Subject: Robot arms for our sorting centres

Hello,

We run the sorting centres of the national postal service. Our staff still lift and tip full mail containers by hand. We want floor-mounted six-axis robot arms for this, 300 a year, under a framework tender. Each arm comes on its own stand, is accepted on it at your works under full load, and goes with it to our hall, where it works inside a fence.

Gripper and container together weigh 80 kg. Their centre can lie 150 mm in front of the tool face and 250 mm off its axis. Our cells are laid out for a reach of 2,243 mm, from the upright axis to the wrist centre. The stations are spread over 280° round the arm. A loaded quarter turn may take 1.5 s at most, and the arm must return to a point within 0.5 mm. It runs sixteen hours a day.

The stand with its connectors, cables apart, must fit a bay of 1.5 by 1.5 m. Arm and stand may weigh 1,150 kg together, because of our upper floors. There is paper dust and damp cleaning, so we ask for IP54. In a power cut the arm must hold its load. If the control fails at full speed, the first three axes must still be stopped mechanically, and the arm must be repairable without dismantling it.

Our grippers fit a flange to ISO 9409-1-100-6-M8. They need one air line and ten signal wires brought to the upper arm. The control cabinet is a separate lot; it supplies 400 V servo drives and 24 V.

Price counts for half the score. We aim at €32,000 for arm and stand.

From your prequalification we know that you weld, machine, bend sheet and assemble in house, and buy forgings, plastic and rubber mouldings, iron, steel and light-alloy castings, gears, heat treatment, plating, electronics and standard drives.

Regards,
Procurement, Sorting Equipment

**Design reasoning**

## What 80 kg at full stretch asks of each axis

The load weighs 80 × 9.81 = 785 N. With a wrist of 168 mm from its centre to the tool face, the load's centre lies up to √(318² + 250²) = 405 mm from the wrist centre. Sixteen hours a day means that the moment at rest must stay under the rated torque, not the peak. The arm's own weight is an estimate.

| Axis | Needed at rest, N m | Rated / peak, N m | Drive |
|---|---|---|---|
| 1 | none | 3,100 / 7,750 | 35 N m motor, 3.8 × 34.6 |
| 2 | 785 × 2.45 + 2,510 = 4,430 | 4,750 / 11,900 | 35 N m motor, 171:1 |
| 3 | 785 × 1.50 + 650 = 1,830 | 2,000 / 5,000 | 18 N m motor, 156:1 |
| 4 | 785 × 0.405 + 14 = 330 | 370 / 1,100 | 4.8 N m motor, 97:1 |
| 5 | 330 | 380 / 1,020 | 4.8 N m motor, belt 1:1, 104:1 |
| 6 | 785 × 0.25 = 196 | 220 / 610 | 4.8 N m motor, belt and mitre gears 1:1, 63:1 |

Axis 2 is the tight one, with 7% in hand.

## Links, wrist drive and stand

The links are 200 mm out to axis 2, 949 mm to axis 3, then 170 mm up and 1,085 mm along to the wrist centre.

| Option | At the brief's limits | Verdict |
|---|---|---|
| Open chain, motor 3 on its axis | its 15 kg cost 15 × 9.81 × 0.949 = 140 N m on axis 2, 3% of the rating | chosen |
| Parallel link, motor 3 at the shoulder | saves those 140 N m, adds a second link with its joints | loses on price |
| Motors 5 and 6 across the forearm, with belts | about 70 N m more on axis 2 than behind the elbow | chosen |
| Both behind the elbow, with nested shafts | about 0.9 m of nested shafts and their bearings | loses on price |
| Spur stage of axis 1 ahead of its reducer | 0.1 mm of backlash at 119 mm radius, divided by 34.6, is 0.055 mm at full reach | chosen |
| Spur stage after the reducer | the same backlash is 1.9 mm at full reach | breaks the 0.5 mm |
| Stand bolted to the floor | twelve M16 anchors | chosen |
| Free-standing stand | axis 2's peak needs 11,900 / (9.81 × 0.75) = 1,620 kg in a 1.5 m bay | breaks the 1,150 kg |

## Iron to the elbow, aluminium beyond it

Base, turret and lower arm are of ductile iron. Axis 2 has about 320 N m to spare, which is 320 / (9.81 × 1.7) = 19 kg at the forearm's middle. Iron, at 2.6 times the density, would use that up in the forearm alone, so the castings from the elbow on are of A356.

The turret's web carries the whole arm; its foot flares by 6° and has a 12 mm fillet. The estimate there is 130 MPa at axis 2's peak, still to be tested. The lower arm is hollow, with 11 mm side walls, and bows outward, so the harness runs inside it. The forearm is a fork that holds the wrist on both sides. Each belt runs outside a cheek under a cast cover, 310 mm over both covers' ribs.

## Stopping a runaway

At full reach the loaded arm has about 900 kg m² round axis 1. At 130°/s that is ½ × 900 × 2.27² = 2.3 kJ. A thin rubber buffer cannot take that, so a steel pin bends at its neck: 30 mm across on axes 1 and 2, 20 mm on axis 3. The thicker shank stays straight in its socket and is held by one screw, so the pin is changed with the arm in place. A polyurethane sleeve softens slow touches. On axis 1 the sleeve meets its block at 166°, 1° past the range of ±165°.

## Pieces at 300 a year

This volume suits sand moulds. They ask for 1.5° of draft on most walls and 3 mm of machining stock.

| Pieces | Material | Process |
|---|---|---|
| Base, turret, lower arm | ductile iron | sand cast, stress relieved, milled, bored |
| Elbow housing, forearm, wrist body, belt covers | A356 | sand cast, milled |
| Pinions, wheels | 42CrMo4 | turned, hobbed, nitrided |
| Wrist shafts, stop pins | 42CrMo4 | turned; the shafts' seats ground |
| Wrist hub, trunnion, tool flange, cable tubes | C45 | turned |
| Zero block | C45 | sawn, drilled |
| Brackets, motor plates, connector plate, flat covers | S235 | laser cut, some bent or milled |
| Stand: beams; tabs; pads and plate | S235 | sawn tube; laser; plasma; beams, tabs and pads welded |
| Gaskets | NBR, foam | laser cut |
| Stop sleeves | TPU | cut to length |
| Battery board | FR4 | etched, placed |

## Bought drives

The reducers are cycloidal units whose main bearings carry the joints; the wrist has one more bearing in the fork's far cheek. Axes 1 and 2 share one motor type and axes 4 to 6 another, which serves the price. Each motor has a spring-applied brake: on axis 2 it holds 50 × 171 = 8,550 N m against 4,430.

## Fifteen leads through turning joints

Each motor has a power and an encoder lead. An air hose, a twelve-core cable and an earth wire go with them. They rise through a tube in axis 1. The leads of motors 1 and 2 end on the turret and the earth wire in the lower arm; the rest pass through it, and the four of motors 5 and 6 go on through a tube in axis 4. The air hose and the twelve cores end at a bracket on the elbow. On axis 1 a free length of 1,050 mm takes ±165°, or ±157° a metre; the cable allows ±180°. Axis 4 uses all of that on 1,000 mm, so no less may be left free there. A battery pack behind a hatch at the back keeps the encoders' turn counts.

## Building and servicing it

The stand is anchored first, then come base, reducer 1, turret, motor 1, reducer 2, motor 2 and lower arm. The elbow is built on the bench with its reducers and motors. The forearm slides over the cable tube. The wrist enters the fork from the front; trunnion and hub follow from outside, then the wrist motors, belts and covers. A gauge pin through each joint sets its zero.

## Check against the brief

| Target | Verdict |
|---|---|
| 80 kg, 150 mm out and 250 mm aside | torques at rest not shown: 7% in hand on axis 2 and 9% on axis 3 rest on an estimated arm weight, so the parts must be weighed before release; the reducers' bearings are to be tested |
| Accepted under full load | open: the test load has about 80 kg, but its centre lies some 130 mm out and 238 mm aside; it needs a longer bar and upper spacer |
| Reach 2,243 mm | met: axis 2 ends at 85° forward, where a lower arm of 945 mm would leave 2,240, 3 mm short. With 949 mm, and 1,098 from axis 3 to the wrist centre, it is 200 + 949 × sin 85° + 1,098 = 2,243, for about 10 N m more on axis 2 |
| Stations over 280° | met: 330° |
| Quarter turn in 1.5 s | met by estimate: speeding up for half the turn and braking for the other half takes 4 × 1.57 / 1.5² = 2.79 rad/s², so 900 × 2.79 = 2,510 N m, under the rated 3,100; the top speed is 2.79 × 0.75 = 2.09 rad/s, under 2.27 |
| Return within 0.5 mm | to be tested; axis 1's spur stage takes 0.055 mm of it |
| Sixteen hours a day | life of harness and reducers to be tested |
| Bay 1.5 × 1.5 m | met: 1,313 × 1,340 mm over the plugs |
| 1,150 kg | met by estimate: 1,010 kg |
| IP54 | to be tested |
| Holds in a power cut | met: every brake exceeds its load, axis 3's by the smallest factor, with 20 × 156 = 3,120 N m against 1,830 |
| Stops on axes 1 to 3 | open: 2.3 kJ bend axis 1's pin by 37°, at most 29 mm at 250 mm radius, so it brakes with at least 2,300 / 0.116 = 19,800 N m. That tilts reducer 4 with about 19,800 × 890 / 2,510 = 7,000, over its 4,900. Axis 2's pin takes 1.2 kJ and brakes with some 15,000 N m, which by estimate overloads it too. Stops with a longer stroke on both axes or a stronger reducer 4 must come first, then the test; pins change in place |
| Flange ISO 9409-1-100-6-M8 | met: six M8 on a 100 mm circle, 63 mm pilot, 8 mm pin |
| Air line, ten wires | met: one hose, twelve cores |
| 400 V and 24 V | met: motors for 400 V, brakes for 24 V |
| 300 a year | not shown: hours per arm must be set against the shop's capacity |
| €32,000 | not costed, and to be priced before we tender; shared motors, belts, sand castings and the open chain serve it |

Known trade-offs and open points:

- Axis 3's peak torque tilts reducer 4 with up to an estimated 3,060 N m. Its working limit is 2,450, and only its 4,900 N m stop rating covers the rest. Axis 1's peak, by estimate, passes the working limit too. So the controller works out the tilt from load and pose, and limits the servo drives of axes 1 to 3 to keep it under 2,450 when they move together; the buyer must be asked to write this rule into the cabinet's lot, and until the answer is in, the point stays open. At full reach the arm then speeds up more slowly, though still fast enough for the quarter turn: by estimate the weight beyond reducer 4 tilts it with 1,250 N m and the turn with 890, together √(1,250² + 890²) = 1,530.
- The wrist axes have software limits only.
- Moving axis 5 also turns axis 6, which the controller must correct.
- The forearm's root screws need an angled key.

design.py (build123d, millimetres) builds the pieces and their assembly, and ends with product, the parts list, where each made piece names the folder of its shop programs. Its other words: bodies: what moves as one, the first standing still; joins: how the copies of a body hold; joints: a tree, each at 0 in the pose drawn; couples: gears, screws, belts and cables; cables: drawn only; order: each copy with the way it comes from, and how far; show: about six seconds of the product at work; stands: false if it is held, hung or bolted down; mounted: what a wall, door or bench holds; yearly: how many are made in a year; spec: the ratings, loads, sizes and flows of such a product; drives: what moves each axis; tools: tool points with their payload. Part 1 of 5:

FILE: design.py
"""Six-axis handling robot, 80 kg payload and 2243 reach, on its test stand and carrying its test load."""

import math
from collections import namedtuple
from functools import cache

from build123d import *


# ------------------------------------------------------------------ axes and pose
MOUNT_Z = 135  # the base's mounting face above the floor
SHOULDER_X, SHOULDER_Z = 200, 610  # axis 2 from the middle of the mounting face
ARM_LENGTH = 949  # axis 2 to axis 3
ELBOW_RISE = 170  # axis 3 to axis 4
FOREARM_LENGTH = 1085  # axis 3 to the wrist centre, along axis 4
FLANGE_REACH = 168  # wrist centre to the tool face
ARM_LEAN, ELBOW_LIFT = 2.5, 3.5

BASE = Pos(0, 0, MOUNT_Z)  # base and turret
ARM = BASE * Pos(SHOULDER_X, 0, SHOULDER_Z) * Rot(0, -ARM_LEAN, 0)  # on axis 2, z along the arm
ELBOW = ARM * Pos(0, 0, ARM_LENGTH) * Rot(0, -ELBOW_LIFT, 0)  # on axis 3, x along the forearm
WRIST = ELBOW * Pos(FOREARM_LENGTH, 0, ELBOW_RISE)  # forearm, wrist and flange: on the wrist centre

# ------------------------------------------------------------------ shop sizes
DRAFT = 1.5  # of the castings, degrees
STOCK = 3  # machining stock on the castings
PRINT = 30  # a core stands so far out of its casting
LEAD_IN, EDGE_BREAK = 0.8, 0.2  # chamfer at the mouth of a seat; at the edge of a narrow shoulder
SLIP = 0.04  # a turned pilot is so much under its bore
SLIDE = 0.03  # so is a bought unit's pilot (h7 in H7), and the standing ring of a bearing
GRIP = 0.01  # the ring that is pressed (k5)
PRESS = 0.05  # a cable tube is so much over its bore
PITCH = {3: 0.5, 4: 0.7, 5: 0.8, 6: 1, 8: 1.25, 10: 1.5, 12: 1.75, 16: 2, 20: 2.5, 36: 4}
CLEARANCE = {3: 3.4, 4: 4.5, 5: 5.5, 6: 6.6, 8: 9, 10: 11, 12: 13.5, 16: 17.5, 20: 22, 36: 37}
HEAD = {3: 5.5, 4: 7, 5: 8.5, 6: 10, 8: 13, 10: 16, 12: 18, 16: 24, 20: 30}  # ISO 4762
SOCKET = {3: 2.5, 4: 3, 5: 4, 6: 5, 8: 6, 10: 8, 12: 10, 16: 14, 20: 17}
KEY = {12: (4, 4, 2.5, 1.8), 14: (5, 5, 3, 2.3), 19: (6, 6, 3.5, 2.8), 24: (8, 7, 4, 3.3), 35: (10, 8, 5, 3.3)}  # DIN 6885 by shaft: width, height, depth in shaft, in hub
DRILL_POINT = 140
DIMPLES, PORT_THREAD = {"port": (5, 4), "flush port": (0.5, 0)}, 15  # a grease port's countersink below and above its face; depth of its thread
FITTING, FITTING_PITCH = 16, 1.5  # thread of the air unions and the user's socket
DOWELS = {8: 20, 5: 12}  # length by diameter; a dowel stands out by its diameter
LOW = (Align.CENTER, Align.CENTER, Align.MIN)
HIGH = (Align.CENTER, Align.CENTER, Align.MAX)

# Machined features. Each lies on a plane whose z points out of the metal.
Facing = namedtuple("Facing", "plane length width radius height")  # a rounded rectangle, cleared to that height
Seat = namedtuple("Seat", "plane steps")  # bores, each (diameter, depth)
Holes = namedtuple("Holes", "plane points kind size depth")  # kind: clear, sunk, port, flush port, fitting; tapped or reamed, blind or "through"
Groove = namedtuple("Groove", "plane bore diameter depth width")  # for a circlip, from that depth inward


def facing(way, x=0, y=0, z=0):
    """The plane through a point that looks one way."""
    axes = {"+x": ((0, 1, 0), (1, 0, 0)), "-x": ((0, 1, 0), (-1, 0, 0)), "+y": ((1, 0, 0), (0, 1, 0)), "-y": ((1, 0, 0), (0, -1, 0)), "+z": ((1, 0, 0), (0, 0, 1)), "-z": ((1, 0, 0), (0, 0, -1))}
    return Plane((x, y, z), *axes[way])


def polar(radius, angle):
    return radius * math.cos(math.radians(angle)), radius * math.sin(math.radians(angle))


def circle_of(count, diameter, start=0):
    return [polar(diameter / 2, start + 360 * k / count) for k in range(count)]


def clusters(count, diameter, start, size, step):
    """Groups of screws, evenly spaced round a circle."""
    return [polar(diameter / 2, start + 360 * k / count + step * (i - (size - 1) / 2)) for k in range(count) for i in range(size)]


def corners(x, y):
    return [(x, y), (-x, y), (-x, -y), (x, -y)]


def from_behind(points):
    """A pattern as the mating face sees it."""
    return [(x, -y) for x, y in points]


def round_face(plane, diameter, height=2 * STOCK):
    return Facing(plane, diameter, diameter, diameter / 2, height)


def tap_drill(size):
    return round(size - PITCH[size] + 0.01, 1)


def drill_depth(holes):
    """A blind hole is drilled past its thread or its reamed length."""
    return holes.depth + {"tapped": 3 * PITCH.get(holes.size, 0), "reamed": 3}.get(holes.kind, 0)


def lead_ins(seat):
    """The chamfer of each step of a seat; a shallow relief has none."""
    return [0 if depth - top < 2 else LEAD_IN if before - bore > 4 else EDGE_BREAK for (before, top), (bore, depth) in zip([(math.inf, 0), *seat.steps], seat.steps)]


def half_section(points, plane=Plane.XY):
    """The closed outline (radius, height) of a round piece about the plane's z."""
    points = [p for p, before in zip(points, points[-1:] + points[:-1]) if p != before]
    return Face(Wire.make_polygon([plane.from_local_coords((r, 0, z)) for r, z in points]))


def turned(points, plane=Plane.XY):
    return Solid.revolve(half_section(points, plane), 360, Axis(plane.origin, plane.z_dir))


def rounded_outline(length, width, radius):
    with BuildSketch() as outline:
        if length == width == 2 * radius:
            Circle(radius)
        elif width == 2 * radius:
            SlotOverall(length, width)
        else:
            RectangleRounded(length, width, radius)
    return outline.sketch.face()


def cutters(feature):
    """The room that a machined feature leaves."""
    plane = feature.plane
    if isinstance(feature, Facing):
        return [Solid.extrude(plane * rounded_outline(feature.length, feature.width, feature.radius), plane.z_dir * feature.height)]
    if isinstance(feature, Groove):
        return [Solid.make_cylinder(feature.diameter / 2, feature.width, plane.offset(-feature.depth - feature.width))]
    if isinstance(feature, Seat):
        outline, top = [(0, 0)], 0
        for (diameter, depth), edge in zip(feature.steps, lead_ins(feature)):
            outline += [(diameter / 2 + edge, -top), (diameter / 2, -top - edge), (diameter / 2, -depth)]
            top = depth
        return [turned([*outline, (0, -top)], plane)]
    radius = (CLEARANCE[feature.size] if feature.kind == "clear" else feature.size) / 2
    above = 2 * STOCK if feature.kind == "sunk" else 0
    outline = [(0, above), (radius, above), (radius, -feature.depth), (0, -feature.depth)]
    if feature.kind in ("tapped", "reamed"):
        core, floor = (tap_drill(feature.size) if feature.kind == "tapped" else feature.size - 0.2) / 2, -drill_depth(feature)
        outline[3:] = [(core, -feature.depth), (core, floor), (0, floor - core / math.tan(math.radians(DRILL_POINT / 2)))]
    if feature.kind in DIMPLES:  # a dimple, the thread, and a passage beyond it
        below, above = DIMPLES[feature.kind]
        outline = [(0, above), (radius + below + above, above), (radius, -below), (radius, -PORT_THREAD), (radius - 0.5, -PORT_THREAD), (radius - 0.5, -feature.depth), (0, -feature.depth)]
    hole = turned(outline)
    return [plane.location * Pos(x, y) * hole for x, y in feature.points]


def machine(*features):
    """Cuts the features from the piece that is being built."""
    for feature in features:
        add(cutters(feature), mode=Mode.SUBTRACT)


def drawn(outline, ahead, behind, angle=DRAFT):
    """A cast shape: an outline in the parting, drawn out to both sides with draft."""
    parting = Plane(outline)
    with BuildPart() as shape:
        for way, depth in ((parting, ahead), (parting.reverse(), behind)):
            half = Solid.extrude(outline, way.z_dir * depth)
            add(half.draft(half.faces().filter_by(way, reverse=True), way, angle))
    return shape.part


def end_faces(parting, low, high):
    """The room between two cast faces, at low and high along the parting's x, that fall away from it with draft."""
    with BuildSketch(parting) as outline:
        with Locations(((low + high) / 2, 0)):
            Rectangle(high - low, 300)
    return drawn(outline.sketch.face(), 130, 130, 1.2)


def edges_at(shape, axis, level):
    return shape.edges().filter_by_position(axis, level - 0.01, level + 0.01).filter_by(lambda e: e.bounding_box().size.dot(axis.direction) < 0.1)


# ------------------------------------------------------------------ bought drives
# Servo motors, z = 0 on the flange face, shaft toward -z, sockets toward +x
Motor = namedtuple("Motor", "frame flange stator brake encoder pilot circle screw shaft shaft_length key end_screw plugs")
Plug = namedtuple("Plug", "thread pitch nut elbow leg")  # an angled plug has an elbow so high over its socket; no encoder plug fits a power socket
MAIN_PLUG, ELBOW_PLUG, ENCODER_PLUG = Plug(40, 1.5, 46, 30, 66), Plug(23, 1, 28, 22, 40), Plug(16, 0.75, 21, 20, 34)
WRIST_PLUG, WRIST_ENCODER_PLUG = Plug(17, 1, 21, 0, 34), Plug(12, 1, 15, 0, 32)  # straight, so that they pass the cable tube of axis 4
BIG_MOTOR = Motor(180, 18, 150, 198, 238, 114.3, 200, 12, 35, 65, 50, 12, (MAIN_PLUG, ENCODER_PLUG))
ELBOW_MOTOR = Motor(130, 12, 185, 245, 280, 110, 145, 8, 24, 55, 40, 8, (ELBOW_PLUG, ENCODER_PLUG))
WRIST_MOTOR = Motor(100, 10, 120, 155, 185, 95, 115, 8, 19, 45, 20, 6, (WRIST_PLUG, WRIST_ENCODER_PLUG))
FACE_RING = 1.2  # the middle of an O-ring of 3 lies so deep in its face
MOTOR_PILOT = 3  # height of a motor's pilot
SOCKET_HEIGHT, TERMINAL_BOX = 14, (44, 56, 30)  # the box is under motor 3's power socket
SOCKET_KNEES, SOCKET_LEG, SOCKET_TURN = (13, 20), 21, 45  # the wrist motors' sockets are angled, and turned from the shaft's way

# Cycloidal reducers, z = 0 where the case bears, output toward +z
# A dowel clocks each case and each carrier. The case's dowel hole is also the zero reference: at its axis' zero
# (lower arm upright, forearm level, wrist straight) a gauge pin slides into it through the zero hole of the other link.
Reducer = namedtuple("Reducer", "pilot pilot_depth flange flange_height body body_height carrier face bore screw case_holes carrier_screw carrier_holes ratio dowel case_dowel carrier_dowel")
TURRET_BOLTS = clusters(3, 300, 72, 6, 9)
REDUCER_1 = Reducer(370, 30, 444, 50, 374, 87, 336, 96, 112, 12, circle_of(16, 410, 11.25), 12, TURRET_BOLTS, 35.6, 8, polar(205, 90), polar(150, 252))
REDUCER_2 = Reducer(284, 62, 325, 15, 276, 33, 244, 75, 56, 12, circle_of(20, 304, 9), 16, clusters(3, 200, 90, 5, 15), 171, 8, polar(152, 90), polar(100, 30))
REDUCER_3 = Reducer(212, 62, 250, 15, 208, 24, 144, 55, 42, 10, circle_of(16, 231, 11.25), 12, clusters(3, 112, 90, 4, 21), 156, 8, polar(115.5, 270), polar(56, 30))
REDUCER_4 = Reducer(199, 14, 250, 60, 206, 61, 160, 90, 62, 8, circle_of(16, 226, 11.25), 10, clusters(4, 160, 0, 3, 15), 36.75, 8, polar(113, 45), polar(80, 225))
REDUCER_5 = Reducer(136, 11, 176, 20, 140, 32, 100, 40, 28, 6, circle_of(16, 158, 11.25), 8, clusters(3, 78, 90, 4, 22), 105, 5, polar(79, -45), polar(39, 150))
REDUCER_6 = Reducer(110, 14, 142, 18, 116, 20, 90, 28, 28, 5, circle_of(16, 131, 11.25), 8, circle_of(10, 46), 63, 5, polar(65.5, 90), polar(37, 180))
AXIS_1 = facing("+z", z=200)  # where each case bears: on the base,
AXIS_2 = facing("-y", SHOULDER_X, -35, SHOULDER_Z)  # the turret,
AXIS_3 = facing("-y", y=-45)  # the elbow,
AXIS_4 = facing("+x", 285, 0, ELBOW_RISE)
AXIS_5 = facing("-y", y=-42)  # and the wrist body
AXIS_6 = facing("-z", z=-112)

# Spur stages ahead of the two hollow reducers
# Their teeth are finish-hobbed in heat-treated steel, and no quench follows that would warp them
Stage = namedtuple("Stage", "module pinion wheel width bore hub screw holes bearing")
STAGE_1 = Stage(2.5, 25, 95, 25, 106, 52, 8, circle_of(8, 130), (100, 125, 13))
STAGE_4 = Stage(1.5, 33, 87, 20, 54, 34, 5, circle_of(6, 72), (50, 65, 7))
BACKLASH = 0.02  # of each gear, in modules: 0.1 in the mesh of axis 1, which is 0.055 at full reach
MOTOR_1_ANGLE, MOTOR_4_ANGLE = 135, 24  # where the motors stand round their axes


def centres(stage):
    return stage.module * (stage.pinion + stage.wheel) / 2


def turned_about(plane, angle):
    return Plane(plane.location * Rot(0, 0, angle))


MOTOR_1 = turned_about(facing("+z", *polar(centres(STAGE_1), MOTOR_1_ANGLE), 385), MOTOR_1_ANGLE)
MOTOR_2 = turned_about(facing("+y", SHOULDER_X, 85, SHOULDER_Z), 90)
MOTOR_3 = turned_about(facing("+y", y=60), 90)
GEARBOX_BACK = facing("-x", 190, 0, ELBOW_RISE)
MOTOR_4 = Plane(GEARBOX_BACK.location * Pos(*polar(centres(STAGE_4), -MOTOR_4_ANGLE)))


def motor_holes(motor):
    return circle_of(4, motor.circle, 45)


# ------------------------------------------------------------------ base
FOOT_HALF, FOOT_LOBE, FOOT_CORNER, FOOT_WAIST, FOOT_THICK = 315, 135, 250, 298, 32
CONE_FOOT, CONE_WAIST, CONE_TOP, BASE_WALL = 285, 246, 225, 15  # radii
BOX_BACK, BOX_FRONT, BOX_HALF, BOX_CHAMFER, BOX_LOW, BOX_HIGH, BRIDGE_HIGH = -480, -250, 182, 38, 225, 255, 150
BOX_FLOOR = BASE_WALL - STOCK
WINDOW = (220, 150, 20)  # in the box's back: width, height, corner
STOP_RADIUS_1, BASE_STOP = 250, (-232, 54, 84, 302)  # the stop pin's circle; its block's front, length, width and top
FOOT_BOLTS = [(215, 280), (280, 215), (280, -215), (215, -280), (-280, -230), (-280, 230)]
FOOT_DOWELS = [(272, 150), (272, -150)]
EYES = [(146, -287), (-225, -272)]  # the far side is tapped alike; the robot is hoisted only on four eyes, with a spreader
EYE_BOSS, EYE_SEAT, FOOT_RIM = 26, 36, (12, 3)  # radius and height of their bosses; width and height of the rim round the foot
FOOT_SEAT = FOOT_THICK - 1.5
BASE_MOUTH = CONE_FOOT - 2 * BASE_WALL  # radius of the opening underneath
GREASE_FLOOR, GREASE_FLOOR_UNDER, SEAL_BOSS = 160, 147, (60, 142)  # closes the grease room under reducer 1; radius and underside of its seal's boss
SEAL_1, SEAL_4, SEAL_25 = (75, 95, 10), (40, 55, 7), (25, 40, 7)  # lip seals: shaft, bore, width
BASE_RIB, BASE_RIB_SIZE = facing("-z", -195, 0, 80), (24, 150)  # hangs under that floor, for the first clamp and an earth lug
BOTTOM_RECESS, BOTTOM_COVER, BOTTOM_SCREWS = (548, 6), 2, circle_of(16, 528, 11.25)  # diameter and depth; the cover that closes it
BASE_BACK = facing("-x", BOX_BACK, 0, 112)

# ------------------------------------------------------------------ turret
DISC_RADIUS, DISC_BOTTOM, DISC_TOP = 192, 290, 328
DOME_RADIUS, DOME_RIM, DOME_TOP, GEAR_ROOM, GEAR_ROOF = 139, 378, 396, 124, 352  # the axis 1 gear housing; its roof is a cone, and carries the back of the web
RING_RADIUS, RING_FRONT, RING_BACK = 176, -32, 79
WEB_FOOT = (66, 184)  # where the web meets the disc's underside, along x
WEB_FLARE, WEB_FILLET = (49, 430, 6), 12  # its flared foot: x of the back and z where it runs into the web, taper; the fillet all round it
WEB_POCKET, WEB_POCKET_FLOOR, RING_WALL = [(80, 405), (160, 405), (160, 362), (196, 362), (285, 480), (62, 535)], 8, 18  # open to the motor's side, and walled off from the grease
PINION_BOSS, PINION_ROOM_1 = 52, (76, 84)  # radius; diameter and depth under the motor
LUG_TIP, LUG_HALF, LUG_BOTTOM, LUG_TOP, LUG_NOSE = 282, 37, 330, 404, 64  # carries the axis 1 stop pin
STOP_RADIUS_2, STOP_PIN_2, STOP_BLOCKS_2 = 196, 191, (90, 282)  # the pin's circle, on which it can be drawn past the ring, and its angle on the arm; the blocks' on the turret
BLOCK, BLOCK_FLANK = (50, 36), 20  # a stop block's top, along its circle and across it; the slope of its flanks, on which a bent pin comes to lie
BLOCKS = {2: (188, 56), 3: (150, 66)}  # by axis: their circle, and their height over the parting
# A stop pin is of tough steel and takes up a runaway by bending at its neck: 2.3 kJ bend that of axis 1 by 37 degrees, 1.2 kJ that of axis 2 by 19,
# 0.4 kJ that of axis 3 by 21, which on its long lever puts 30 kN at most on the aluminium. Its polyurethane sleeve only softens a touch at low speed.
# The thicker shank stays straight, slides in its socket and is held by one screw, so a pin is renewed with the arm in place:
# that of axis 1 has a thread for a puller; the others are tapped out by their screws, that of axis 2 with the arm 55 degrees forward.
StopPin = namedtuple("StopPin", "diameter shank socket free sunk")  # sunk: its shoulder lies so far under the arm's face
STOPS = {1: StopPin(30, 40, 60, 48, 0), 2: StopPin(30, 40, 55, 48, 15), 3: StopPin(20, 28, 40, 60, 34)}
PIN_PLAY, PIN_FLOOR, PIN_GROOVE = 0.1, 10, (52, 6, 2.5)  # of the shank; under a pin's screw; place, width and depth of the groove for the set screw on axis 1
BRACKET_ANGLE, DISC_SEAT = 228, 326  # the turret's cable bracket; the seats of that and of the screws

# ------------------------------------------------------------------ lower arm
HUB_RADIUS, HEAD_RADIUS, WAIST = 143, 90, 83  # half widths at axis 2, at axis 3 and between
ARM_PARTING, HUB_FACE, ARM_WALL = -180, -72, 11
OUTER_BOW = [(-160, -190), (0, -226), (150, -286), (330, -329), (490, -339), (660, -324), (850, -261), (945, -220), (1060, -188)]  # (z, y)
INNER_BOW = [(-160, -30), (60, -36), (160, -70), (270, -123), (400, -148), (560, -152), (715, -136), (835, -72), (905, -40), (1060, -30)]
CORE_BOW = [(-160, -100), (480, -327), (1060, -125)]
ARM_FLOORS = (-160, -140)  # under the screw heads at axes 2 and 3
ZERO_SEATS = (-122, -98)  # where the zero holes begin, inside the arm
TEARDROPS = [(0, 124, 258, 62), (ARM_LENGTH, 73, 810, 44)]  # z and radius of each opening's round and of its tip
PAD_FACE, PAD_Z, PAD_SIZE, PAD_HOLES = -343, (372, 723), (146, 42), 52
LIFT_LUG, LIFT_LUG_FOOT = (-22, 1054, 24, 20), [(-52, 1014), (44, 1014)]  # x, z, radius, thickness; where its flanks begin
STOP_RADIUS_3, STOP_PIN_3, STOP_BLOCKS_3 = 150, 283, (164, 7)  # the second block stands on the web
ELBOW_RIB = 42  # angle of the rib between the web and the wing

# ------------------------------------------------------------------ elbow housing
DRUM_3_RADIUS, DRUM_3_FRONT, DRUM_3_BACK = 130, -42, 55
DRUM_4_RADIUS, DRUM_4_BACK = 126, 194
WING = [(-10, 48, 100, 212), (50, 76, 94, 246), (120, 104, 74, 275), (192, 123, 47, 293), (245, 119, 51, 289)]  # x, half width, bottom, top
WING_WALL, WING_EDGE = 12, ((-14, 126), (DRUM_4_BACK, 246))
APRON = (84, 4)  # width and lower edge of the pad for the elbow's cable bracket
DRUM_4_WALL = 22
TOP_BARS, TOP_BAR, TOP_BAR_HOLES = (204, 252), (18, 120, 133), 45  # for the user's valves: x of each; width, length and height over axis 4
MOTOR_4_BOSS = MOTOR_4.origin.Y + 64  # its far face
GEAR_ROOM_4, PINION_ROOM_4 = (75, 215), (58, 62)  # radius, rear wall; diameter and depth from the motor
WRIST_SLEEVE, GUIDE_BORE, MOTOR_CLIP = 22, 25, 18  # round the leads of motors 5 and 6; the clip that guides it on axis 4 and lets it twist; that for the leads of motor 3
CLIP_REACH, CLIP_WIDTH, CLIP_WALL = 26, 15, 2.5  # of a P-clip: from its screw to the middle of its loop, which leaves room for a straight driver; its band, with the lining
GUIDE_X, GUIDE_POST = -15, (26, 9, 20)  # that clip's post: length, height over the screw, depth on the near side
CHEEK_HOLLOW = [(100, 0), (152, 0), (182, 34), (182, 150), (0, 150)]

# ------------------------------------------------------------------ forearm and covers
FOREARM_ROOT = AXIS_4.origin.X + REDUCER_4.face - FOREARM_LENGTH
ROOT_RADIUS, ROOT_THICK = 93, 20
ROOT_CORNER = 92  # one corner of the flange is square, for the zero hole of axis 4
NECK = [(FOREARM_ROOT + 12, 66, 66, 24), (-640, 68, 67, 26), (-570, 84, 72, 28), (-480, 106, 82, 20)]  # x, half width, half height, corner
NECK_BLEND = [(-660, 62, 46), (-540, 113, 80)]  # from the neck's sides into the oval: x, half width, half height
TOP_PADS, PLATE_PAD, UNDER_RIB = (-425, -285), (-215, 70, 44, 93), -305  # x of the two on top; x, length, width and depth of the oval one underneath; x of the rib there
OVAL_RADIUS, OVAL_LENGTH = 87, 470  # of the sides and their covers; between the centres of the round ends
RIM, RIM_WIDTH, SIDE_FLOOR, SIDE_INSIDE, FOREARM_WALL = 114, 15, 97, 82, 10
FORK_HALF, THROAT = 78, -145
CHEEK_BORE = REDUCER_5.carrier  # of both cheeks
SIDE_WINDOW = (-345, 350, 106, 20)  # middle, length, height, corner
GASKET, GASKET_SHEET = 1.2, 1.5  # rubber gaskets, squeezed and free
FOAM, FOAM_SHEET = 1.3, 2  # and that of the bottom cover
COVER_HEIGHT, COVER_EDGE, COVER_FLAT, COVER_WALL, COVER_SEAT = 35, 17, 42, 5, 13
COVER_RIBS, RIB_SIZE, RIB_HOLES = (-392, -87), (17, 90, 5), 36
COVER_SCREW_RADIUS = OVAL_RADIUS - RIM_WIDTH / 2
COVER_SCREWS = [(COVER_SCREW_RADIUS, 0), *[(-130 * k, COVER_SCREW_RADIUS) for k in range(4)], (-OVAL_LENGTH - COVER_SCREW_RADIUS, 0), *[(-130 * k, -COVER_SCREW_RADIUS) for k in (3, 2, 1, 0)]]

# ------------------------------------------------------------------ wrist body
WRIST_RING, WRIST_RING_BACK, WRIST_DRUM, WRIST_BACK, SNOUT_RADIUS = 89, -8, 60, 55, 71
SNOUT_BOSS = (22, 75, -95)  # width, reach from axis 6, upper end


# ------------------------------------------------------------------ machined features of the castings
def dowel_hole(plane, size, point, pressed=False):
    """The hole that holds a dowel, or that which slips over it."""
    return Holes(plane, [point], "reamed", size, DOWELS[size] - size if pressed else size + 2)


def carrier_dowel_hole(plane, reducer):
    return dowel_hole(plane, reducer.dowel, *from_behind([reducer.carrier_dowel]))


def case_holes(plane, reducer, thread=None):
    """Tapped holes and dowel hole for a reducer's case."""
    return Holes(plane, reducer.case_holes, "tapped", reducer.screw, thread or 2 * reducer.screw + 3), dowel_hole(plane, reducer.dowel, reducer.case_dowel, True)


def case_seat(plane, reducer, *further):
    """Those, and its pilot bore."""
    return Seat(plane, [(reducer.pilot, reducer.pilot_depth + 1), *further]), *case_holes(plane, reducer)


def motor_seat(plane, motor, thread, *further):
    """Pilot bore and tapped holes for a motor."""
    return Seat(plane, [(motor.pilot, MOTOR_PILOT + 1), *further]), Holes(plane, motor_holes(motor), "tapped", motor.screw, thread)


def pilot_in_line(plane, motor, wall, face):
    """A motor's pilot bore, cut through from the reducer's side together with the reducer's seat. wall, face: the depths where it begins and ends."""
    return round_face(plane.offset(-wall), motor.pilot + 12), Seat(plane.offset(-wall), [(motor.pilot, face - wall + STOCK + 1)])


def stop_socket(plane, k):
    return Seat(plane, [(STOPS[k].shank, STOPS[k].socket)])


def port(point, way, depth, kind="port"):
    """A tapped hole M10 x 1 for a taper plug."""
    return Holes(Plane(point, z_dir=way), [(0, 0)], kind, 10, depth)


FOOT_TOP, BASE_BOTTOM = facing("+z", z=FOOT_SEAT), facing("-z", z=BOTTOM_RECESS[1])
CLAMP_HEIGHT, CLAMP_FOOT, CLAMP_HOLES, SLEEVE_D, CUFF = 33, (88, 20, 4), 36, 44, (53, 60, 30)  # the harness clamps; diameter, length and grip of their rubber cuffs
BASE_EARTH, ARM_EARTH = (0, 62), (78, 20)  # each earth lug lies on a milled face that stays bare of paint
PLATE_SCREWS = [*corners(124, 86), *corners(42, 86), (124, 0), (-124, 0)]
GREASE_ROOM_DEPTH = AXIS_1.origin.Z - GREASE_FLOOR
BASE_UNDERSIDE = [Facing(facing("-z"), 2 * FOOT_HALF + 16, 2 * FOOT_HALF + 16, 50, 2 * STOCK), Facing(facing("-z", (BOX_BACK - FOOT_WAIST) / 2), -BOX_BACK - FOOT_WAIST + 25, 2 * BOX_HALF + 10, 10, 2 * STOCK),
                  Holes(facing("-z"), from_behind(FOOT_BOLTS), "clear", 20, FOOT_THICK + 1), Holes(facing("-z"), from_behind(FOOT_DOWELS), "reamed through", 16, FOOT_THICK + 1),
                  Holes(facing("-z"), EYES + from_behind(EYES), "tapped through", 20, EYE_SEAT),
                  Seat(facing("-z"), [BOTTOM_RECESS]), Holes(BASE_BOTTOM, BOTTOM_SCREWS, "tapped", 4, 8),
                  Facing(BASE_RIB, BASE_RIB_SIZE[0] + 10, BASE_RIB_SIZE[1] + 10, 12, 2 * STOCK), Holes(BASE_RIB, [(0, -CLAMP_HOLES), (0, CLAMP_HOLES), BASE_EARTH], "tapped", 6, 11)]
BASE_TOPSIDE = [round_face(AXIS_1, 2 * CONE_TOP + 4), Seat(AXIS_1, [(REDUCER_1.pilot, GREASE_ROOM_DEPTH), (SEAL_1[1], GREASE_ROOM_DEPTH + SEAL_1[2]), (SEAL_1[0] + 5, AXIS_1.origin.Z - SEAL_BOSS[1] + 1)]), *case_holes(AXIS_1, REDUCER_1),
                Holes(FOOT_TOP, FOOT_BOLTS, "sunk", 34, 0), Holes(facing("+z", z=EYE_SEAT), EYES + from_behind(EYES), "sunk", 2 * EYE_BOSS, 0)]
BASE_REAR = [Facing(BASE_BACK, 2 * BOX_HALF - 40, 240, 10, 2 * STOCK), Holes(BASE_BACK, PLATE_SCREWS, "tapped", 6, 11)]
BASE_PORTS = [port((*polar(231, -4), GREASE_FLOOR + 5), (*polar(1, -4), 0), 52)]  # the grease of axis 1 goes in on the turret, down through the reducer, and out here

TURRET_BOTTOM = facing("-z", z=DISC_BOTTOM)
CARRIER_1_RECESS = AXIS_1.origin.Z + REDUCER_1.face - DISC_BOTTOM
TUBE_1, TUBE_4 = (80, 84, 68), (40, 42, 32)  # cable tubes: ends, body, bore
TUBE_1_SHOULDER = GEAR_ROOF + STAGE_1.bearing[2]
RELIEF, RELIEF_1, RELIEF_4 = 1.5, 116, 59.5  # clears a centre gear and its bearing's inner ring: depth, diameters
TURRET_BRACKET = turned_about(facing("+z", z=DISC_SEAT), BRACKET_ANGLE)
TURRET_BRACKET_HOLES = [(175, 14), (175, -14)]
TURRET_PIN, ZERO_EAR = facing("-z", STOP_RADIUS_1, 0, LUG_BOTTOM), (26, 18)  # width and height of the ear for the zero hole of axis 1
ZERO_EAR_END = REDUCER_1.case_dowel[1] + ZERO_EAR[0] / 2
TURRET_UNDERSIDE = [round_face(TURRET_BOTTOM, 2 * DISC_RADIUS + 60, 4 * STOCK),
                    Seat(TURRET_BOTTOM, [(REDUCER_1.carrier, CARRIER_1_RECESS), (2 * GEAR_ROOM, GEAR_ROOF - DISC_BOTTOM), (STAGE_1.bearing[1] + SLIDE, TUBE_1_SHOULDER - DISC_BOTTOM + 0.5),
                                         (RELIEF_1, TUBE_1_SHOULDER - DISC_BOTTOM + 0.5 + RELIEF), (TUBE_1[0], DOME_TOP - DISC_BOTTOM + 4)]),
                    Holes(TURRET_BOTTOM.offset(-CARRIER_1_RECESS), from_behind(TURRET_BOLTS), "clear", 12, DISC_TOP - DISC_BOTTOM), carrier_dowel_hole(TURRET_BOTTOM.offset(-CARRIER_1_RECESS), REDUCER_1),
                    Holes(TURRET_BOTTOM, from_behind([REDUCER_1.case_dowel]), "reamed through", REDUCER_1.dowel, ZERO_EAR[1] + 2),
                    round_face(TURRET_PIN, STOPS[1].shank + 8), stop_socket(TURRET_PIN, 1)]
TURRET_PIN_LOCK = Holes(facing("+x", LUG_TIP, 0, LUG_BOTTOM + PIN_GROOVE[0]), [(0, 0)], "tapped through", 6, LUG_TIP - STOP_RADIUS_1 - STOPS[1].shank / 2 + 1)
TURRET_TOPSIDE = [Facing(MOTOR_1, BIG_MOTOR.frame + 6, BIG_MOTOR.frame + 6, 22, 4 * STOCK), *motor_seat(MOTOR_1, BIG_MOTOR, 22, PINION_ROOM_1),
                  Facing(Plane(TURRET_BRACKET.location * Pos(190, 0)), 56, 56, 10, 2 * STOCK), Holes(TURRET_BRACKET, TURRET_BRACKET_HOLES, "tapped", 8, 14)]
TURRET_SCREW_SEATS = Holes(facing("+z", z=MOTOR_1.origin.Z + 2 * STOCK), TURRET_BOLTS, "sunk", 20, MOTOR_1.origin.Z + 2 * STOCK - DISC_SEAT)  # the rear ones are sunk through the motor's shelf
TURRET_ARM_SIDE = [round_face(AXIS_2, REDUCER_2.flange + 6), *case_seat(AXIS_2, REDUCER_2), *pilot_in_line(AXIS_2, BIG_MOTOR, 90, MOTOR_2.origin.Y - AXIS_2.origin.Y)]
TURRET_MOTOR_SIDE = [Facing(MOTOR_2, BIG_MOTOR.frame + 20, BIG_MOTOR.frame + 20, 20, 2 * STOCK), *motor_seat(MOTOR_2, BIG_MOTOR, 22)]
TURRET_PORTS = [port((SHOULDER_X, RING_BACK, SHOULDER_Z + up), (0, 1, 0), 45) for up in (108, -108)] + [port((-50, -75, DOME_TOP - 10), (0, 0, 1), 38)]  # grease in and out of axis 2, and into axis 1

ARM_HUB_2, ARM_HUB_3 = facing("+y", y=HUB_FACE), facing("+y", 0, HUB_FACE, ARM_LENGTH)
HUB_SEAT_2 = Seat(ARM_HUB_2, [(REDUCER_2.carrier, REDUCER_2.face + HUB_FACE - AXIS_2.origin.Y)])
HUB_SEAT_3 = Seat(ARM_HUB_3, [(REDUCER_3.carrier, REDUCER_3.face + HUB_FACE - AXIS_3.origin.Y)])
ARM_FLOOR_2, ARM_FLOOR_3 = facing("-y", y=ARM_FLOORS[0]), facing("-y", 0, ARM_FLOORS[1], ARM_LENGTH)
ARM_BRACKETS = [Plane(ARM_FLOOR_2.location * Pos(-64, 45)), Plane(ARM_FLOOR_3.location * Pos(-15, 6) * Rot(0, 0, -18))]  # the upper one leans toward the elbow
ARM_BRACKET_HOLES = [(25, 13), (25, -13)]
ARM_PINS = {k: Plane(hub.location * Pos(*polar(circle, -angle), -STOPS[k].sunk)) for k, hub, circle, angle in ((2, ARM_HUB_2, STOP_RADIUS_2, STOP_PIN_2), (3, ARM_HUB_3, STOP_RADIUS_3, STOP_PIN_3))}
ARM_PIN_SCREWS = [Holes(plane.offset(-STOPS[k].socket), [(0, 0)], "clear", 8, PIN_FLOOR + 1) for k, plane in ARM_PINS.items()]
ARM_ZEROS = [Holes(facing("-y", 0, seat, level + reducer.case_dowel[1]), [(0, 0)], "reamed through", reducer.dowel, HUB_FACE - seat + 1) for seat, level, reducer in zip(ZERO_SEATS, (0, ARM_LENGTH), (REDUCER_2, REDUCER_3))]
ARM_INSIDE = [Facing(Plane(ARM_HUB_2.location * Pos(0, -15)), 310, 340, 20, 2 * STOCK), Facing(Plane(ARM_HUB_3.location * Pos(0, 10)), 220, 230, 20, 2 * STOCK), HUB_SEAT_2, HUB_SEAT_3,
              *[Holes(seat.plane.offset(-seat.steps[0][1]), from_behind(reducer.carrier_holes), "clear", reducer.carrier_screw, HUB_FACE - seat.steps[0][1] - floor + STOCK) for seat, reducer, floor in zip((HUB_SEAT_2, HUB_SEAT_3), (REDUCER_2, REDUCER_3), ARM_FLOORS)],
              *[carrier_dowel_hole(seat.plane.offset(-seat.steps[0][1]), reducer) for seat, reducer in ((HUB_SEAT_2, REDUCER_2), (HUB_SEAT_3, REDUCER_3))],
              *[feature for k, plane in ARM_PINS.items() for feature in (round_face(plane, STOPS[k].shank + 10, STOPS[k].sunk), stop_socket(plane, k))], *ARM_PIN_SCREWS]
ARM_OUTSIDE = [round_face(ARM_FLOOR_2, REDUCER_2.carrier - 4), round_face(ARM_FLOOR_3, REDUCER_3.carrier - 4), Seat(ARM_FLOOR_2, [(82, 1.5), (52, 3)]),
               *[Holes(bracket, ARM_BRACKET_HOLES, "tapped", 8, 14) for bracket in ARM_BRACKETS], Holes(ARM_FLOOR_2, [ARM_EARTH], "tapped", 6, 11),
               *[round_face(hole.plane, 24, 36) for hole in ARM_ZEROS], *ARM_ZEROS,
               *[Facing(facing("-y", 0, PAD_FACE, level), PAD_SIZE[0] + 20, PAD_SIZE[1] + 20, 20, 2 * STOCK) for level in PAD_Z],
               Holes(facing("-y", y=PAD_FACE), [(k * PAD_HOLES, level) for level in PAD_Z for k in (-1, 0, 1)], "tapped", 8, 10),
               Holes(facing("-y", y=ARM_PARTING - 2), [LIFT_LUG[:2]], "clear", 20, LIFT_LUG[3] + 1)]

ELBOW_BRACKET_LEVEL = 21
ELBOW_BRACKET_HOLES = [(26, 0), (-26, 0)]
ELBOW_BRACKET = facing("+x", AXIS_4.origin.X, 0, ELBOW_BRACKET_LEVEL)
OUTLET_BRACKET = turned_about(facing("+y", 223, MOTOR_4_BOSS - STOCK, MOTOR_4.origin.Z + 25), 90)  # for the gripper's air and signals
THIN_RING_SEAT = STAGE_4.bearing[1] + SLIDE
GEAR_ROOM_DEPTH = AXIS_4.origin.X - GEAR_ROOM_4[1]
THIN_RING_FLOOR = GEAR_ROOM_DEPTH + STAGE_4.bearing[2] + 0.5
WEB_PORT, DRUM_PORT_ANGLE = facing("+x", 124, 25, -33), 160  # the first is drilled into the grease room behind the case of reducer 3
CLIP_SEATS = [turned_about(facing("+y", 238, MOTOR_4_BOSS - STOCK, 151), 135), turned_about(facing("+y", GUIDE_X, GUIDE_BORE / 2, ELBOW_RISE - CLIP_REACH), -90),
              turned_about(facing("+y", 90, DRUM_3_BACK, 56), -90)]  # of the wrist leads' clamp and guide, and of the clip for motor 3
CLIP_TAPS = [Holes(seat, [(0, 0)], "tapped", 6, 14) for seat in CLIP_SEATS]
ELBOW_ARM_SIDE = [round_face(AXIS_3, REDUCER_3.flange + 8, 40), *case_seat(AXIS_3, REDUCER_3), *pilot_in_line(AXIS_3, ELBOW_MOTOR, 79, MOTOR_3.origin.Y - AXIS_3.origin.Y)]
ELBOW_MOTOR_SIDE = [Facing(MOTOR_3, ELBOW_MOTOR.frame + 20, ELBOW_MOTOR.frame + 20, 20, 2 * STOCK), *motor_seat(MOTOR_3, ELBOW_MOTOR, 18)]
ELBOW_OUTLET = [Facing(Plane(OUTLET_BRACKET.location * Pos(25, 0)), 146, 90, 10, 2 * STOCK), Holes(OUTLET_BRACKET, ARM_BRACKET_HOLES, "tapped", 8, 14)]
ELBOW_FRONT = [Facing(Plane(AXIS_4.location * Pos(0, -20)), 270, 310, 20, 3 * STOCK),
               *case_seat(AXIS_4, REDUCER_4, (2 * GEAR_ROOM_4[0], GEAR_ROOM_DEPTH), (THIN_RING_SEAT, THIN_RING_FLOOR), (RELIEF_4, THIN_RING_FLOOR + RELIEF), (SEAL_4[1], GEAR_ROOM_DEPTH + 18), (46, GEAR_ROOM_DEPTH + 34)),
               Holes(ELBOW_BRACKET, ELBOW_BRACKET_HOLES, "tapped", 8, 14), round_face(WEB_PORT, 30, 45)]
ELBOW_REAR = [Facing(MOTOR_4, WRIST_MOTOR.frame + 2, WRIST_MOTOR.frame + 2, 10, 4 * STOCK), Seat(MOTOR_4, [(WRIST_MOTOR.pilot, MOTOR_PILOT + 2 * FACE_RING), PINION_ROOM_4]), motor_seat(MOTOR_4, WRIST_MOTOR, 18)[1]]  # an O-ring lies under the pilot
ELBOW_TOP = [Facing(turned_about(facing("+z", sum(TOP_BARS) / 2, 0, ELBOW_RISE + TOP_BAR[2]), 90), TOP_BAR[1] + 10, TOP_BARS[1] - TOP_BARS[0] + TOP_BAR[0] + 6, 2, 2 * STOCK),
             Holes(facing("+z", z=ELBOW_RISE + TOP_BAR[2]), [(x, y) for x in TOP_BARS for y in (TOP_BAR_HOLES, -TOP_BAR_HOLES)], "tapped", 6, 12)]
ELBOW_PORTS = [port(Vector(228, *polar(DRUM_4_RADIUS + 1, DRUM_PORT_ANGLE)) + (0, 0, ELBOW_RISE), (0, *polar(1, DRUM_PORT_ANGLE)), 50), port((228, 0, ELBOW_RISE + DRUM_4_RADIUS - 3), (0, 0, 1), 30),  # grease in and out, of axis 4
               port(WEB_PORT.origin, WEB_PORT.z_dir, 54, "flush port"), port((-88, DRUM_3_BACK, 0), (0, 1, 0), 37)]  # and of axis 3

BEARING, DOUBLE_BEARING = (25, 47, 12), (25, 47, 16)  # 6005; 3005, which carries the overhung pulley of axis 5
BEARING_SEAT = BEARING[1] + SLIDE
CIRCLIP = (49.5, 1.85, 1.75)  # DIN 472 for them: groove, its width, the ring's thickness
BELT_PITCH, PULLEY_TEETH, BELT_TEETH_5, BELT_TEETH_6 = 5, 40, 200, 150  # HTD 5M
MOTOR_5 = turned_about(facing("+y", -BELT_PITCH * (BELT_TEETH_5 - PULLEY_TEETH) / 2, -SIDE_FLOOR), 180)
MOTOR_6 = facing("-y", -BELT_PITCH * (BELT_TEETH_6 - PULLEY_TEETH) / 2, SIDE_FLOOR)
MOTOR_PLATE, MOTOR_PLATE_HOLES = (116, 140, 10), corners(20, 62)
BELT_SLACK, BELT_TAKE_UP = 11, 3  # a motor slides so far inward, to let its belt over the pulley's flange, and so far outward
HUB_HOLES = circle_of(16, 122, 11.25)
ROOT_SPIGOT, ROOT_FLATS = (96, 5), 67  # of carrier 4; the flats beside the screws' washers
ROOT = facing("-x", FOREARM_ROOT)


def motor_plate_taps(motor):
    return [(motor.origin.X + x + (BELT_SLACK - BELT_TAKE_UP) / 2, y) for x, y in MOTOR_PLATE_HOLES]


def forearm_side(way, side, motor):
    rim, floor = facing(way, y=side * RIM), facing(way, y=side * SIDE_FLOOR)
    middle, inner = Pos(-OVAL_LENGTH / 2, 0), OVAL_RADIUS - RIM_WIDTH
    return [Facing(Plane(rim.location * middle), OVAL_LENGTH + 2 * OVAL_RADIUS + 10, 2 * OVAL_RADIUS + 10, OVAL_RADIUS + 5, 2 * STOCK),
            Facing(Plane(floor.location * middle), OVAL_LENGTH + 2 * inner, 2 * inner, inner, RIM - SIDE_FLOOR), Seat(floor, [(CHEEK_BORE - GRIP, SIDE_FLOOR - FORK_HALF + 1)]),
            Holes(rim, COVER_SCREWS, "tapped", 5, 12), Holes(floor, motor_plate_taps(motor), "tapped through", 6, SIDE_FLOOR - SIDE_INSIDE + 1)]


FOREARM_NEAR = [*forearm_side("-y", -1, MOTOR_5), Holes(facing("-y", y=-SIDE_FLOOR), HUB_HOLES, "tapped through", 6, SIDE_FLOOR - FORK_HALF + 1),
                Holes(turned_about(facing("-y", y=-RIM), 90), [REDUCER_5.case_dowel], "reamed through", REDUCER_5.dowel, RIM - FORK_HALF + 1)]  # the zero hole of axis 5, under the belt cover
FOREARM_FAR = forearm_side("+y", 1, MOTOR_6)
FOREARM_END = [Facing(ROOT, 2 * ROOT_RADIUS + 10, 2 * ROOT_RADIUS + 10, 10, 3 * STOCK), Seat(ROOT, [(ROOT_SPIGOT[0], ROOT_SPIGOT[1] + 1)]), Holes(ROOT, REDUCER_4.carrier_holes, "clear", 10, ROOT_THICK + 2 * STOCK),
               carrier_dowel_hole(ROOT, REDUCER_4), Holes(ROOT, from_behind([REDUCER_4.case_dowel]), "reamed through", REDUCER_4.dowel, ROOT_THICK + 1)]


def cover_notch(x, y):
    """A screw's seat, open to the outside."""
    outward = math.degrees(math.atan2(y, 0 if y else x))
    return Facing(Plane(Pos(x, y, COVER_SEAT) * Rot(0, 0, outward) * Pos(6, 0)), 24, 12, 6, COVER_HEIGHT - COVER_SEAT)


COVER_UNDERSIDE = [Facing(facing("-z", -OVAL_LENGTH / 2), OVAL_LENGTH + 2 * OVAL_RADIUS + 10, 2 * OVAL_RADIUS + 10, OVAL_RADIUS + 5, 2 * STOCK), Holes(facing("-z"), COVER_SCREWS, "clear", 5, COVER_SEAT + 1)]
COVER_TOPSIDE = [*[cover_notch(x, y) for x, y in COVER_SCREWS],
                 Holes(facing("+z", z=COVER_HEIGHT + RIB_SIZE[2]), [(x, y) for x in COVER_RIBS for y in (RIB_HOLES, -RIB_HOLES)], "tapped through", 6, RIB_SIZE[2] + COVER_WALL + 1)]

BEVEL_BACK, BEVEL_FRONT = 37, 15  # the mitre gears' faces from the wrist centre
SHIM, BEVEL_SHOULDER = (12, 18, 0.5), 43.4  # a shim behind each gear sets the mesh; the bore that the gear passes, whose shoulder stops the bearing
BEVEL_BEARINGS = (42, 68)  # where the bevel shaft's bearings begin, from the wrist centre
CROSS_BEARINGS = (42, 88)  # and the cross shaft's
TRUNNION_SEAT, TRUNNION_NOSE, TRUNNION_HOLES = facing("+y", y=WRIST_BACK), 58, circle_of(6, 83)
SNOUT = -AXIS_6.origin.Z
WRIST_NEAR = [round_face(AXIS_5, REDUCER_5.flange + 8, 34), Seat(AXIS_5, [(REDUCER_5.pilot, REDUCER_5.pilot_depth + 1)]), *case_holes(AXIS_5, REDUCER_5, 12)]
WRIST_FAR = [round_face(TRUNNION_SEAT, 2 * WRIST_DRUM + 4, 18), Seat(TRUNNION_SEAT, [(TRUNNION_NOSE, 22)]), Holes(TRUNNION_SEAT, TRUNNION_HOLES, "tapped", 5, 12)]
WRIST_END = [round_face(AXIS_6, 2 * SNOUT_RADIUS + 10), Seat(AXIS_6, [(REDUCER_6.pilot, REDUCER_6.pilot_depth + 1), (BEARING_SEAT, SNOUT - BEVEL_BEARINGS[0]), (BEVEL_SHOULDER, SNOUT - 10)]),
             Groove(AXIS_6, BEARING[1], CIRCLIP[0], SNOUT - BEVEL_BEARINGS[1] - BEARING[2] - CIRCLIP[1], CIRCLIP[1]), *case_holes(AXIS_6, REDUCER_6, 14)]
# Grease goes in on the snout, behind the bevel shaft's bearings, through reducer 6 and out in the middle of its carrier;
# and in over the mitre gears
WRIST_PORTS = [port((*polar(SNOUT_RADIUS + 2, -18), -76), (*polar(1, -18), 0.26), 55), port((0, 22, WRIST_DRUM + 1), (0, 0, 1), 38)]
OUTLET_5, OUTLET_RING = polar(39, 270), (11, 3)  # on carrier 5, and the O-ring round it
OUTLET_6 = port((0, 0, REDUCER_6.face), (0, 0, 1), PORT_THREAD + 1, "flush port")


# ================================================================== castings
# Each has an outer form and the rooms that its cores leave; the machined features follow.
def foot_outline(inset=0):
    side = [(FOOT_CORNER, -FOOT_HALF), (FOOT_HALF, -FOOT_CORNER), (FOOT_HALF, -FOOT_LOBE - 20), (FOOT_WAIST, -FOOT_LOBE + 25), (FOOT_WAIST, FOOT_LOBE - 25), (FOOT_HALF, FOOT_LOBE + 20)]
    with BuildSketch() as foot:
        Polygon(*[tuple(Vector(p).rotate(Axis.Z, 90 * k))[:2] for k in range(4) for p in side], align=None)
        fillet(foot.vertices(), 24)
        if inset:
            offset(amount=-inset)
    return foot.sketch


def box_outline(inset=0):
    back, half = BOX_BACK - 2 * STOCK + 1.3 * inset, BOX_HALF - inset
    with BuildSketch() as box:
        Polygon((BOX_FRONT - inset, -half), (BOX_FRONT - inset, half), (back + BOX_CHAMFER, half), (back, half - BOX_CHAMFER), (back, BOX_CHAMFER - half), (back + BOX_CHAMFER, -half), align=None)
        fillet(box.vertices(), 14)
    return box.sketch


def box_roof(drop=0):
    """All above the box's sloping top."""
    with BuildPart() as above:
        with BuildSketch(Plane.XZ):
            Polygon((BOX_BACK - 20, BOX_LOW - drop), (BOX_FRONT + 10, BOX_HIGH - drop), (BOX_FRONT + 10, 400), (BOX_BACK - 20, 400), align=None)
        extrude(amount=2 * BOX_HALF, both=True)
    return above.part

@cache
def base_form():
    bottom, top, floor, bore = Plane.XY.offset(-STOCK), AXIS_1.origin.Z, GREASE_FLOOR + STOCK, REDUCER_1.pilot / 2 - STOCK
    with BuildPart() as box:
        extrude(bottom * box_outline(), amount=BOX_HIGH + 20, taper=1)
        add(box_roof(), mode=Mode.SUBTRACT)
        fillet(box.faces().sort_by(Axis.Z)[-1].edges(), 7)
        split(bisect_by=BASE_BACK.offset(STOCK), keep=Keep.BOTTOM)
    with BuildPart() as bridge:  # joins the box to the cone
        with BuildSketch(bottom):
            with Locations((BOX_FRONT + 30, 0)):
                Rectangle(140, 2 * BOX_HALF - 8)
        extrude(amount=BRIDGE_HIGH, taper=DRAFT)
        fillet(bridge.faces().sort_by(Axis.Z)[-1].edges().filter_by(Axis.X), 10)
    with BuildPart() as stop:  # a buttress on the box's front
        front, length, width, height = BASE_STOP
        with BuildSketch(facing("-z", front - length / 2, 0, height)):
            RectangleRounded(length, width, 5)
        extrude(amount=height - BRIDGE_HIGH + 10, taper=-1.1)
        fillet(stop.faces().sort_by(Axis.Z)[-1].edges(), 3)
        with BuildSketch(facing("-z", front, 0, top - 2 * STOCK)):  # joins it to the cone
            Rectangle(length / 2, width)
        extrude(amount=top - BRIDGE_HIGH, taper=-DRAFT)
    with BuildPart() as base:
        extrude(bottom * foot_outline(), amount=FOOT_THICK + FOOT_RIM[1] + STOCK, taper=3)
        fillet(edges_at(base, Axis.Z, FOOT_THICK + FOOT_RIM[1]), 4)
        extrude(Plane.XY.offset(FOOT_THICK) * foot_outline(FOOT_RIM[0]), amount=FOOT_RIM[1] + 1, taper=-30, mode=Mode.SUBTRACT)
        with Locations(*[(x, y, -STOCK) for x, y in EYES + from_behind(EYES)]):
            Cone(EYE_BOSS, EYE_BOSS - 2, EYE_SEAT + 2 * STOCK, align=LOW)
        with BuildSketch(Plane.XZ):  # the flared cone
            with BuildLine():
                ThreePointArc((CONE_FOOT + 3, FOOT_THICK - 4), (CONE_WAIST, top / 2 + 5), (CONE_TOP, top + STOCK))
                Polyline((CONE_TOP, top + STOCK), (bore, top + STOCK), (bore - 1, floor + 4), (bore - 5, floor), (0, floor), (0, FOOT_THICK - 4), (CONE_FOOT + 3, FOOT_THICK - 4))
            make_face()
        revolve(axis=Axis.Z)
        add([box.part, bridge.part, stop.part])
    return base.part


@cache
def base_room():
    floor, bore, (boss, under) = GREASE_FLOOR + STOCK, SEAL_1[0] / 2 - 1, SEAL_BOSS
    with BuildPart() as box:
        extrude(Plane.XY.offset(BOX_FLOOR) * box_outline(BASE_WALL + STOCK), amount=BOX_HIGH, taper=1)
        add(box_roof(BASE_WALL), mode=Mode.SUBTRACT)
        fillet(box.faces().sort_by(Axis.Z)[-1].edges() + box.faces().sort_by(Axis.Z)[0].edges(), 6)
    with BuildPart() as room:
        with BuildSketch(Plane.XZ) as hollow:
            Polygon((0, -STOCK - PRINT), (BASE_MOUTH - 3, -STOCK - PRINT), (BASE_MOUTH, -STOCK), (BASE_MOUTH, FOOT_THICK + 14), (CONE_WAIST - BASE_WALL, AXIS_1.origin.Z / 2), (CONE_TOP - 7, GREASE_FLOOR_UNDER),
                    (boss + 10, GREASE_FLOOR_UNDER), (boss, under), (bore, under), (bore, floor), (bore - 3, floor + PRINT), (0, floor + PRINT), align=None)
            fillet(hollow.vertices().filter_by(lambda v: v.X > 2 * boss and v.Y > FOOT_THICK), 15)
        revolve(axis=Axis.Z)
        add(box.part)
        with BuildSketch(Plane.YZ.offset(BOX_FRONT - 50)):  # the cables' way from the box
            with Locations((0, BRIDGE_HIGH / 2 - 2)):
                RectangleRounded(2 * BOX_HALF - 70, BRIDGE_HIGH - 44, 20)
        extrude(amount=150)
        with BuildSketch(BASE_BACK.offset(-40)):
            RectangleRounded(*WINDOW)
        extrude(amount=40 + PRINT)
        with BuildSketch(facing("+z", BOX_FRONT - 20, 0, BRIDGE_HIGH / 2)):  # hollows the buttress
            RectangleRounded(40, BASE_STOP[2] - 2 * BASE_WALL, 8)
        extrude(amount=BOX_LOW - BRIDGE_HIGH / 2)
        with BuildSketch(BASE_RIB.offset(STOCK).reverse()):
            RectangleRounded(*BASE_RIB_SIZE, 8)
        extrude(amount=GREASE_FLOOR - BASE_RIB.origin.Z, taper=-DRAFT, mode=Mode.SUBTRACT)
    return room.part


def turret_foot():
    """Disc and dome, and the flared foot with which the web stands on both."""
    back, top, taper = WEB_FLARE
    spread = (top - DISC_BOTTOM) * math.tan(math.radians(taper))
    with BuildPart() as flare:
        with BuildSketch(facing("+z", back - spread, (RING_FRONT + RING_BACK) / 2, DISC_BOTTOM)):
            RectangleRounded(DISC_RADIUS, RING_BACK - RING_FRONT + 2 * spread, spread + 9, align=(Align.MIN, Align.CENTER))
        extrude(amount=top - DISC_BOTTOM + 10, taper=taper)
    with BuildPart() as foot:
        with BuildSketch(Plane.XZ.rotated((0, 0, 180))) as section:
            Polygon((0, DISC_BOTTOM - 20), (2 * DISC_RADIUS, DISC_BOTTOM - 20), (2 * DISC_RADIUS, DISC_TOP - 13), (DOME_RADIUS + 1, DISC_TOP + 2), (DOME_RADIUS - 2, DOME_RIM), (0, DOME_TOP + 7), align=None)
            fillet(section.vertices().filter_by_position(Axis.X, 1, DISC_RADIUS), WEB_FILLET + 2)
        dome = revolve(axis=Axis.Z)
        add(flare.part)
        fillet(new_edges(dome, flare.part, combined=foot.part), WEB_FILLET)
        add(turned([(0, DISC_BOTTOM - 30), (DISC_RADIUS, DISC_BOTTOM - 30), (DISC_RADIUS, DISC_TOP - 16), (DISC_RADIUS - 5, DISC_TOP - 12), (DISC_RADIUS - 16, top + 20), (0, top + 20)]), mode=Mode.INTERSECT)
    return foot.part
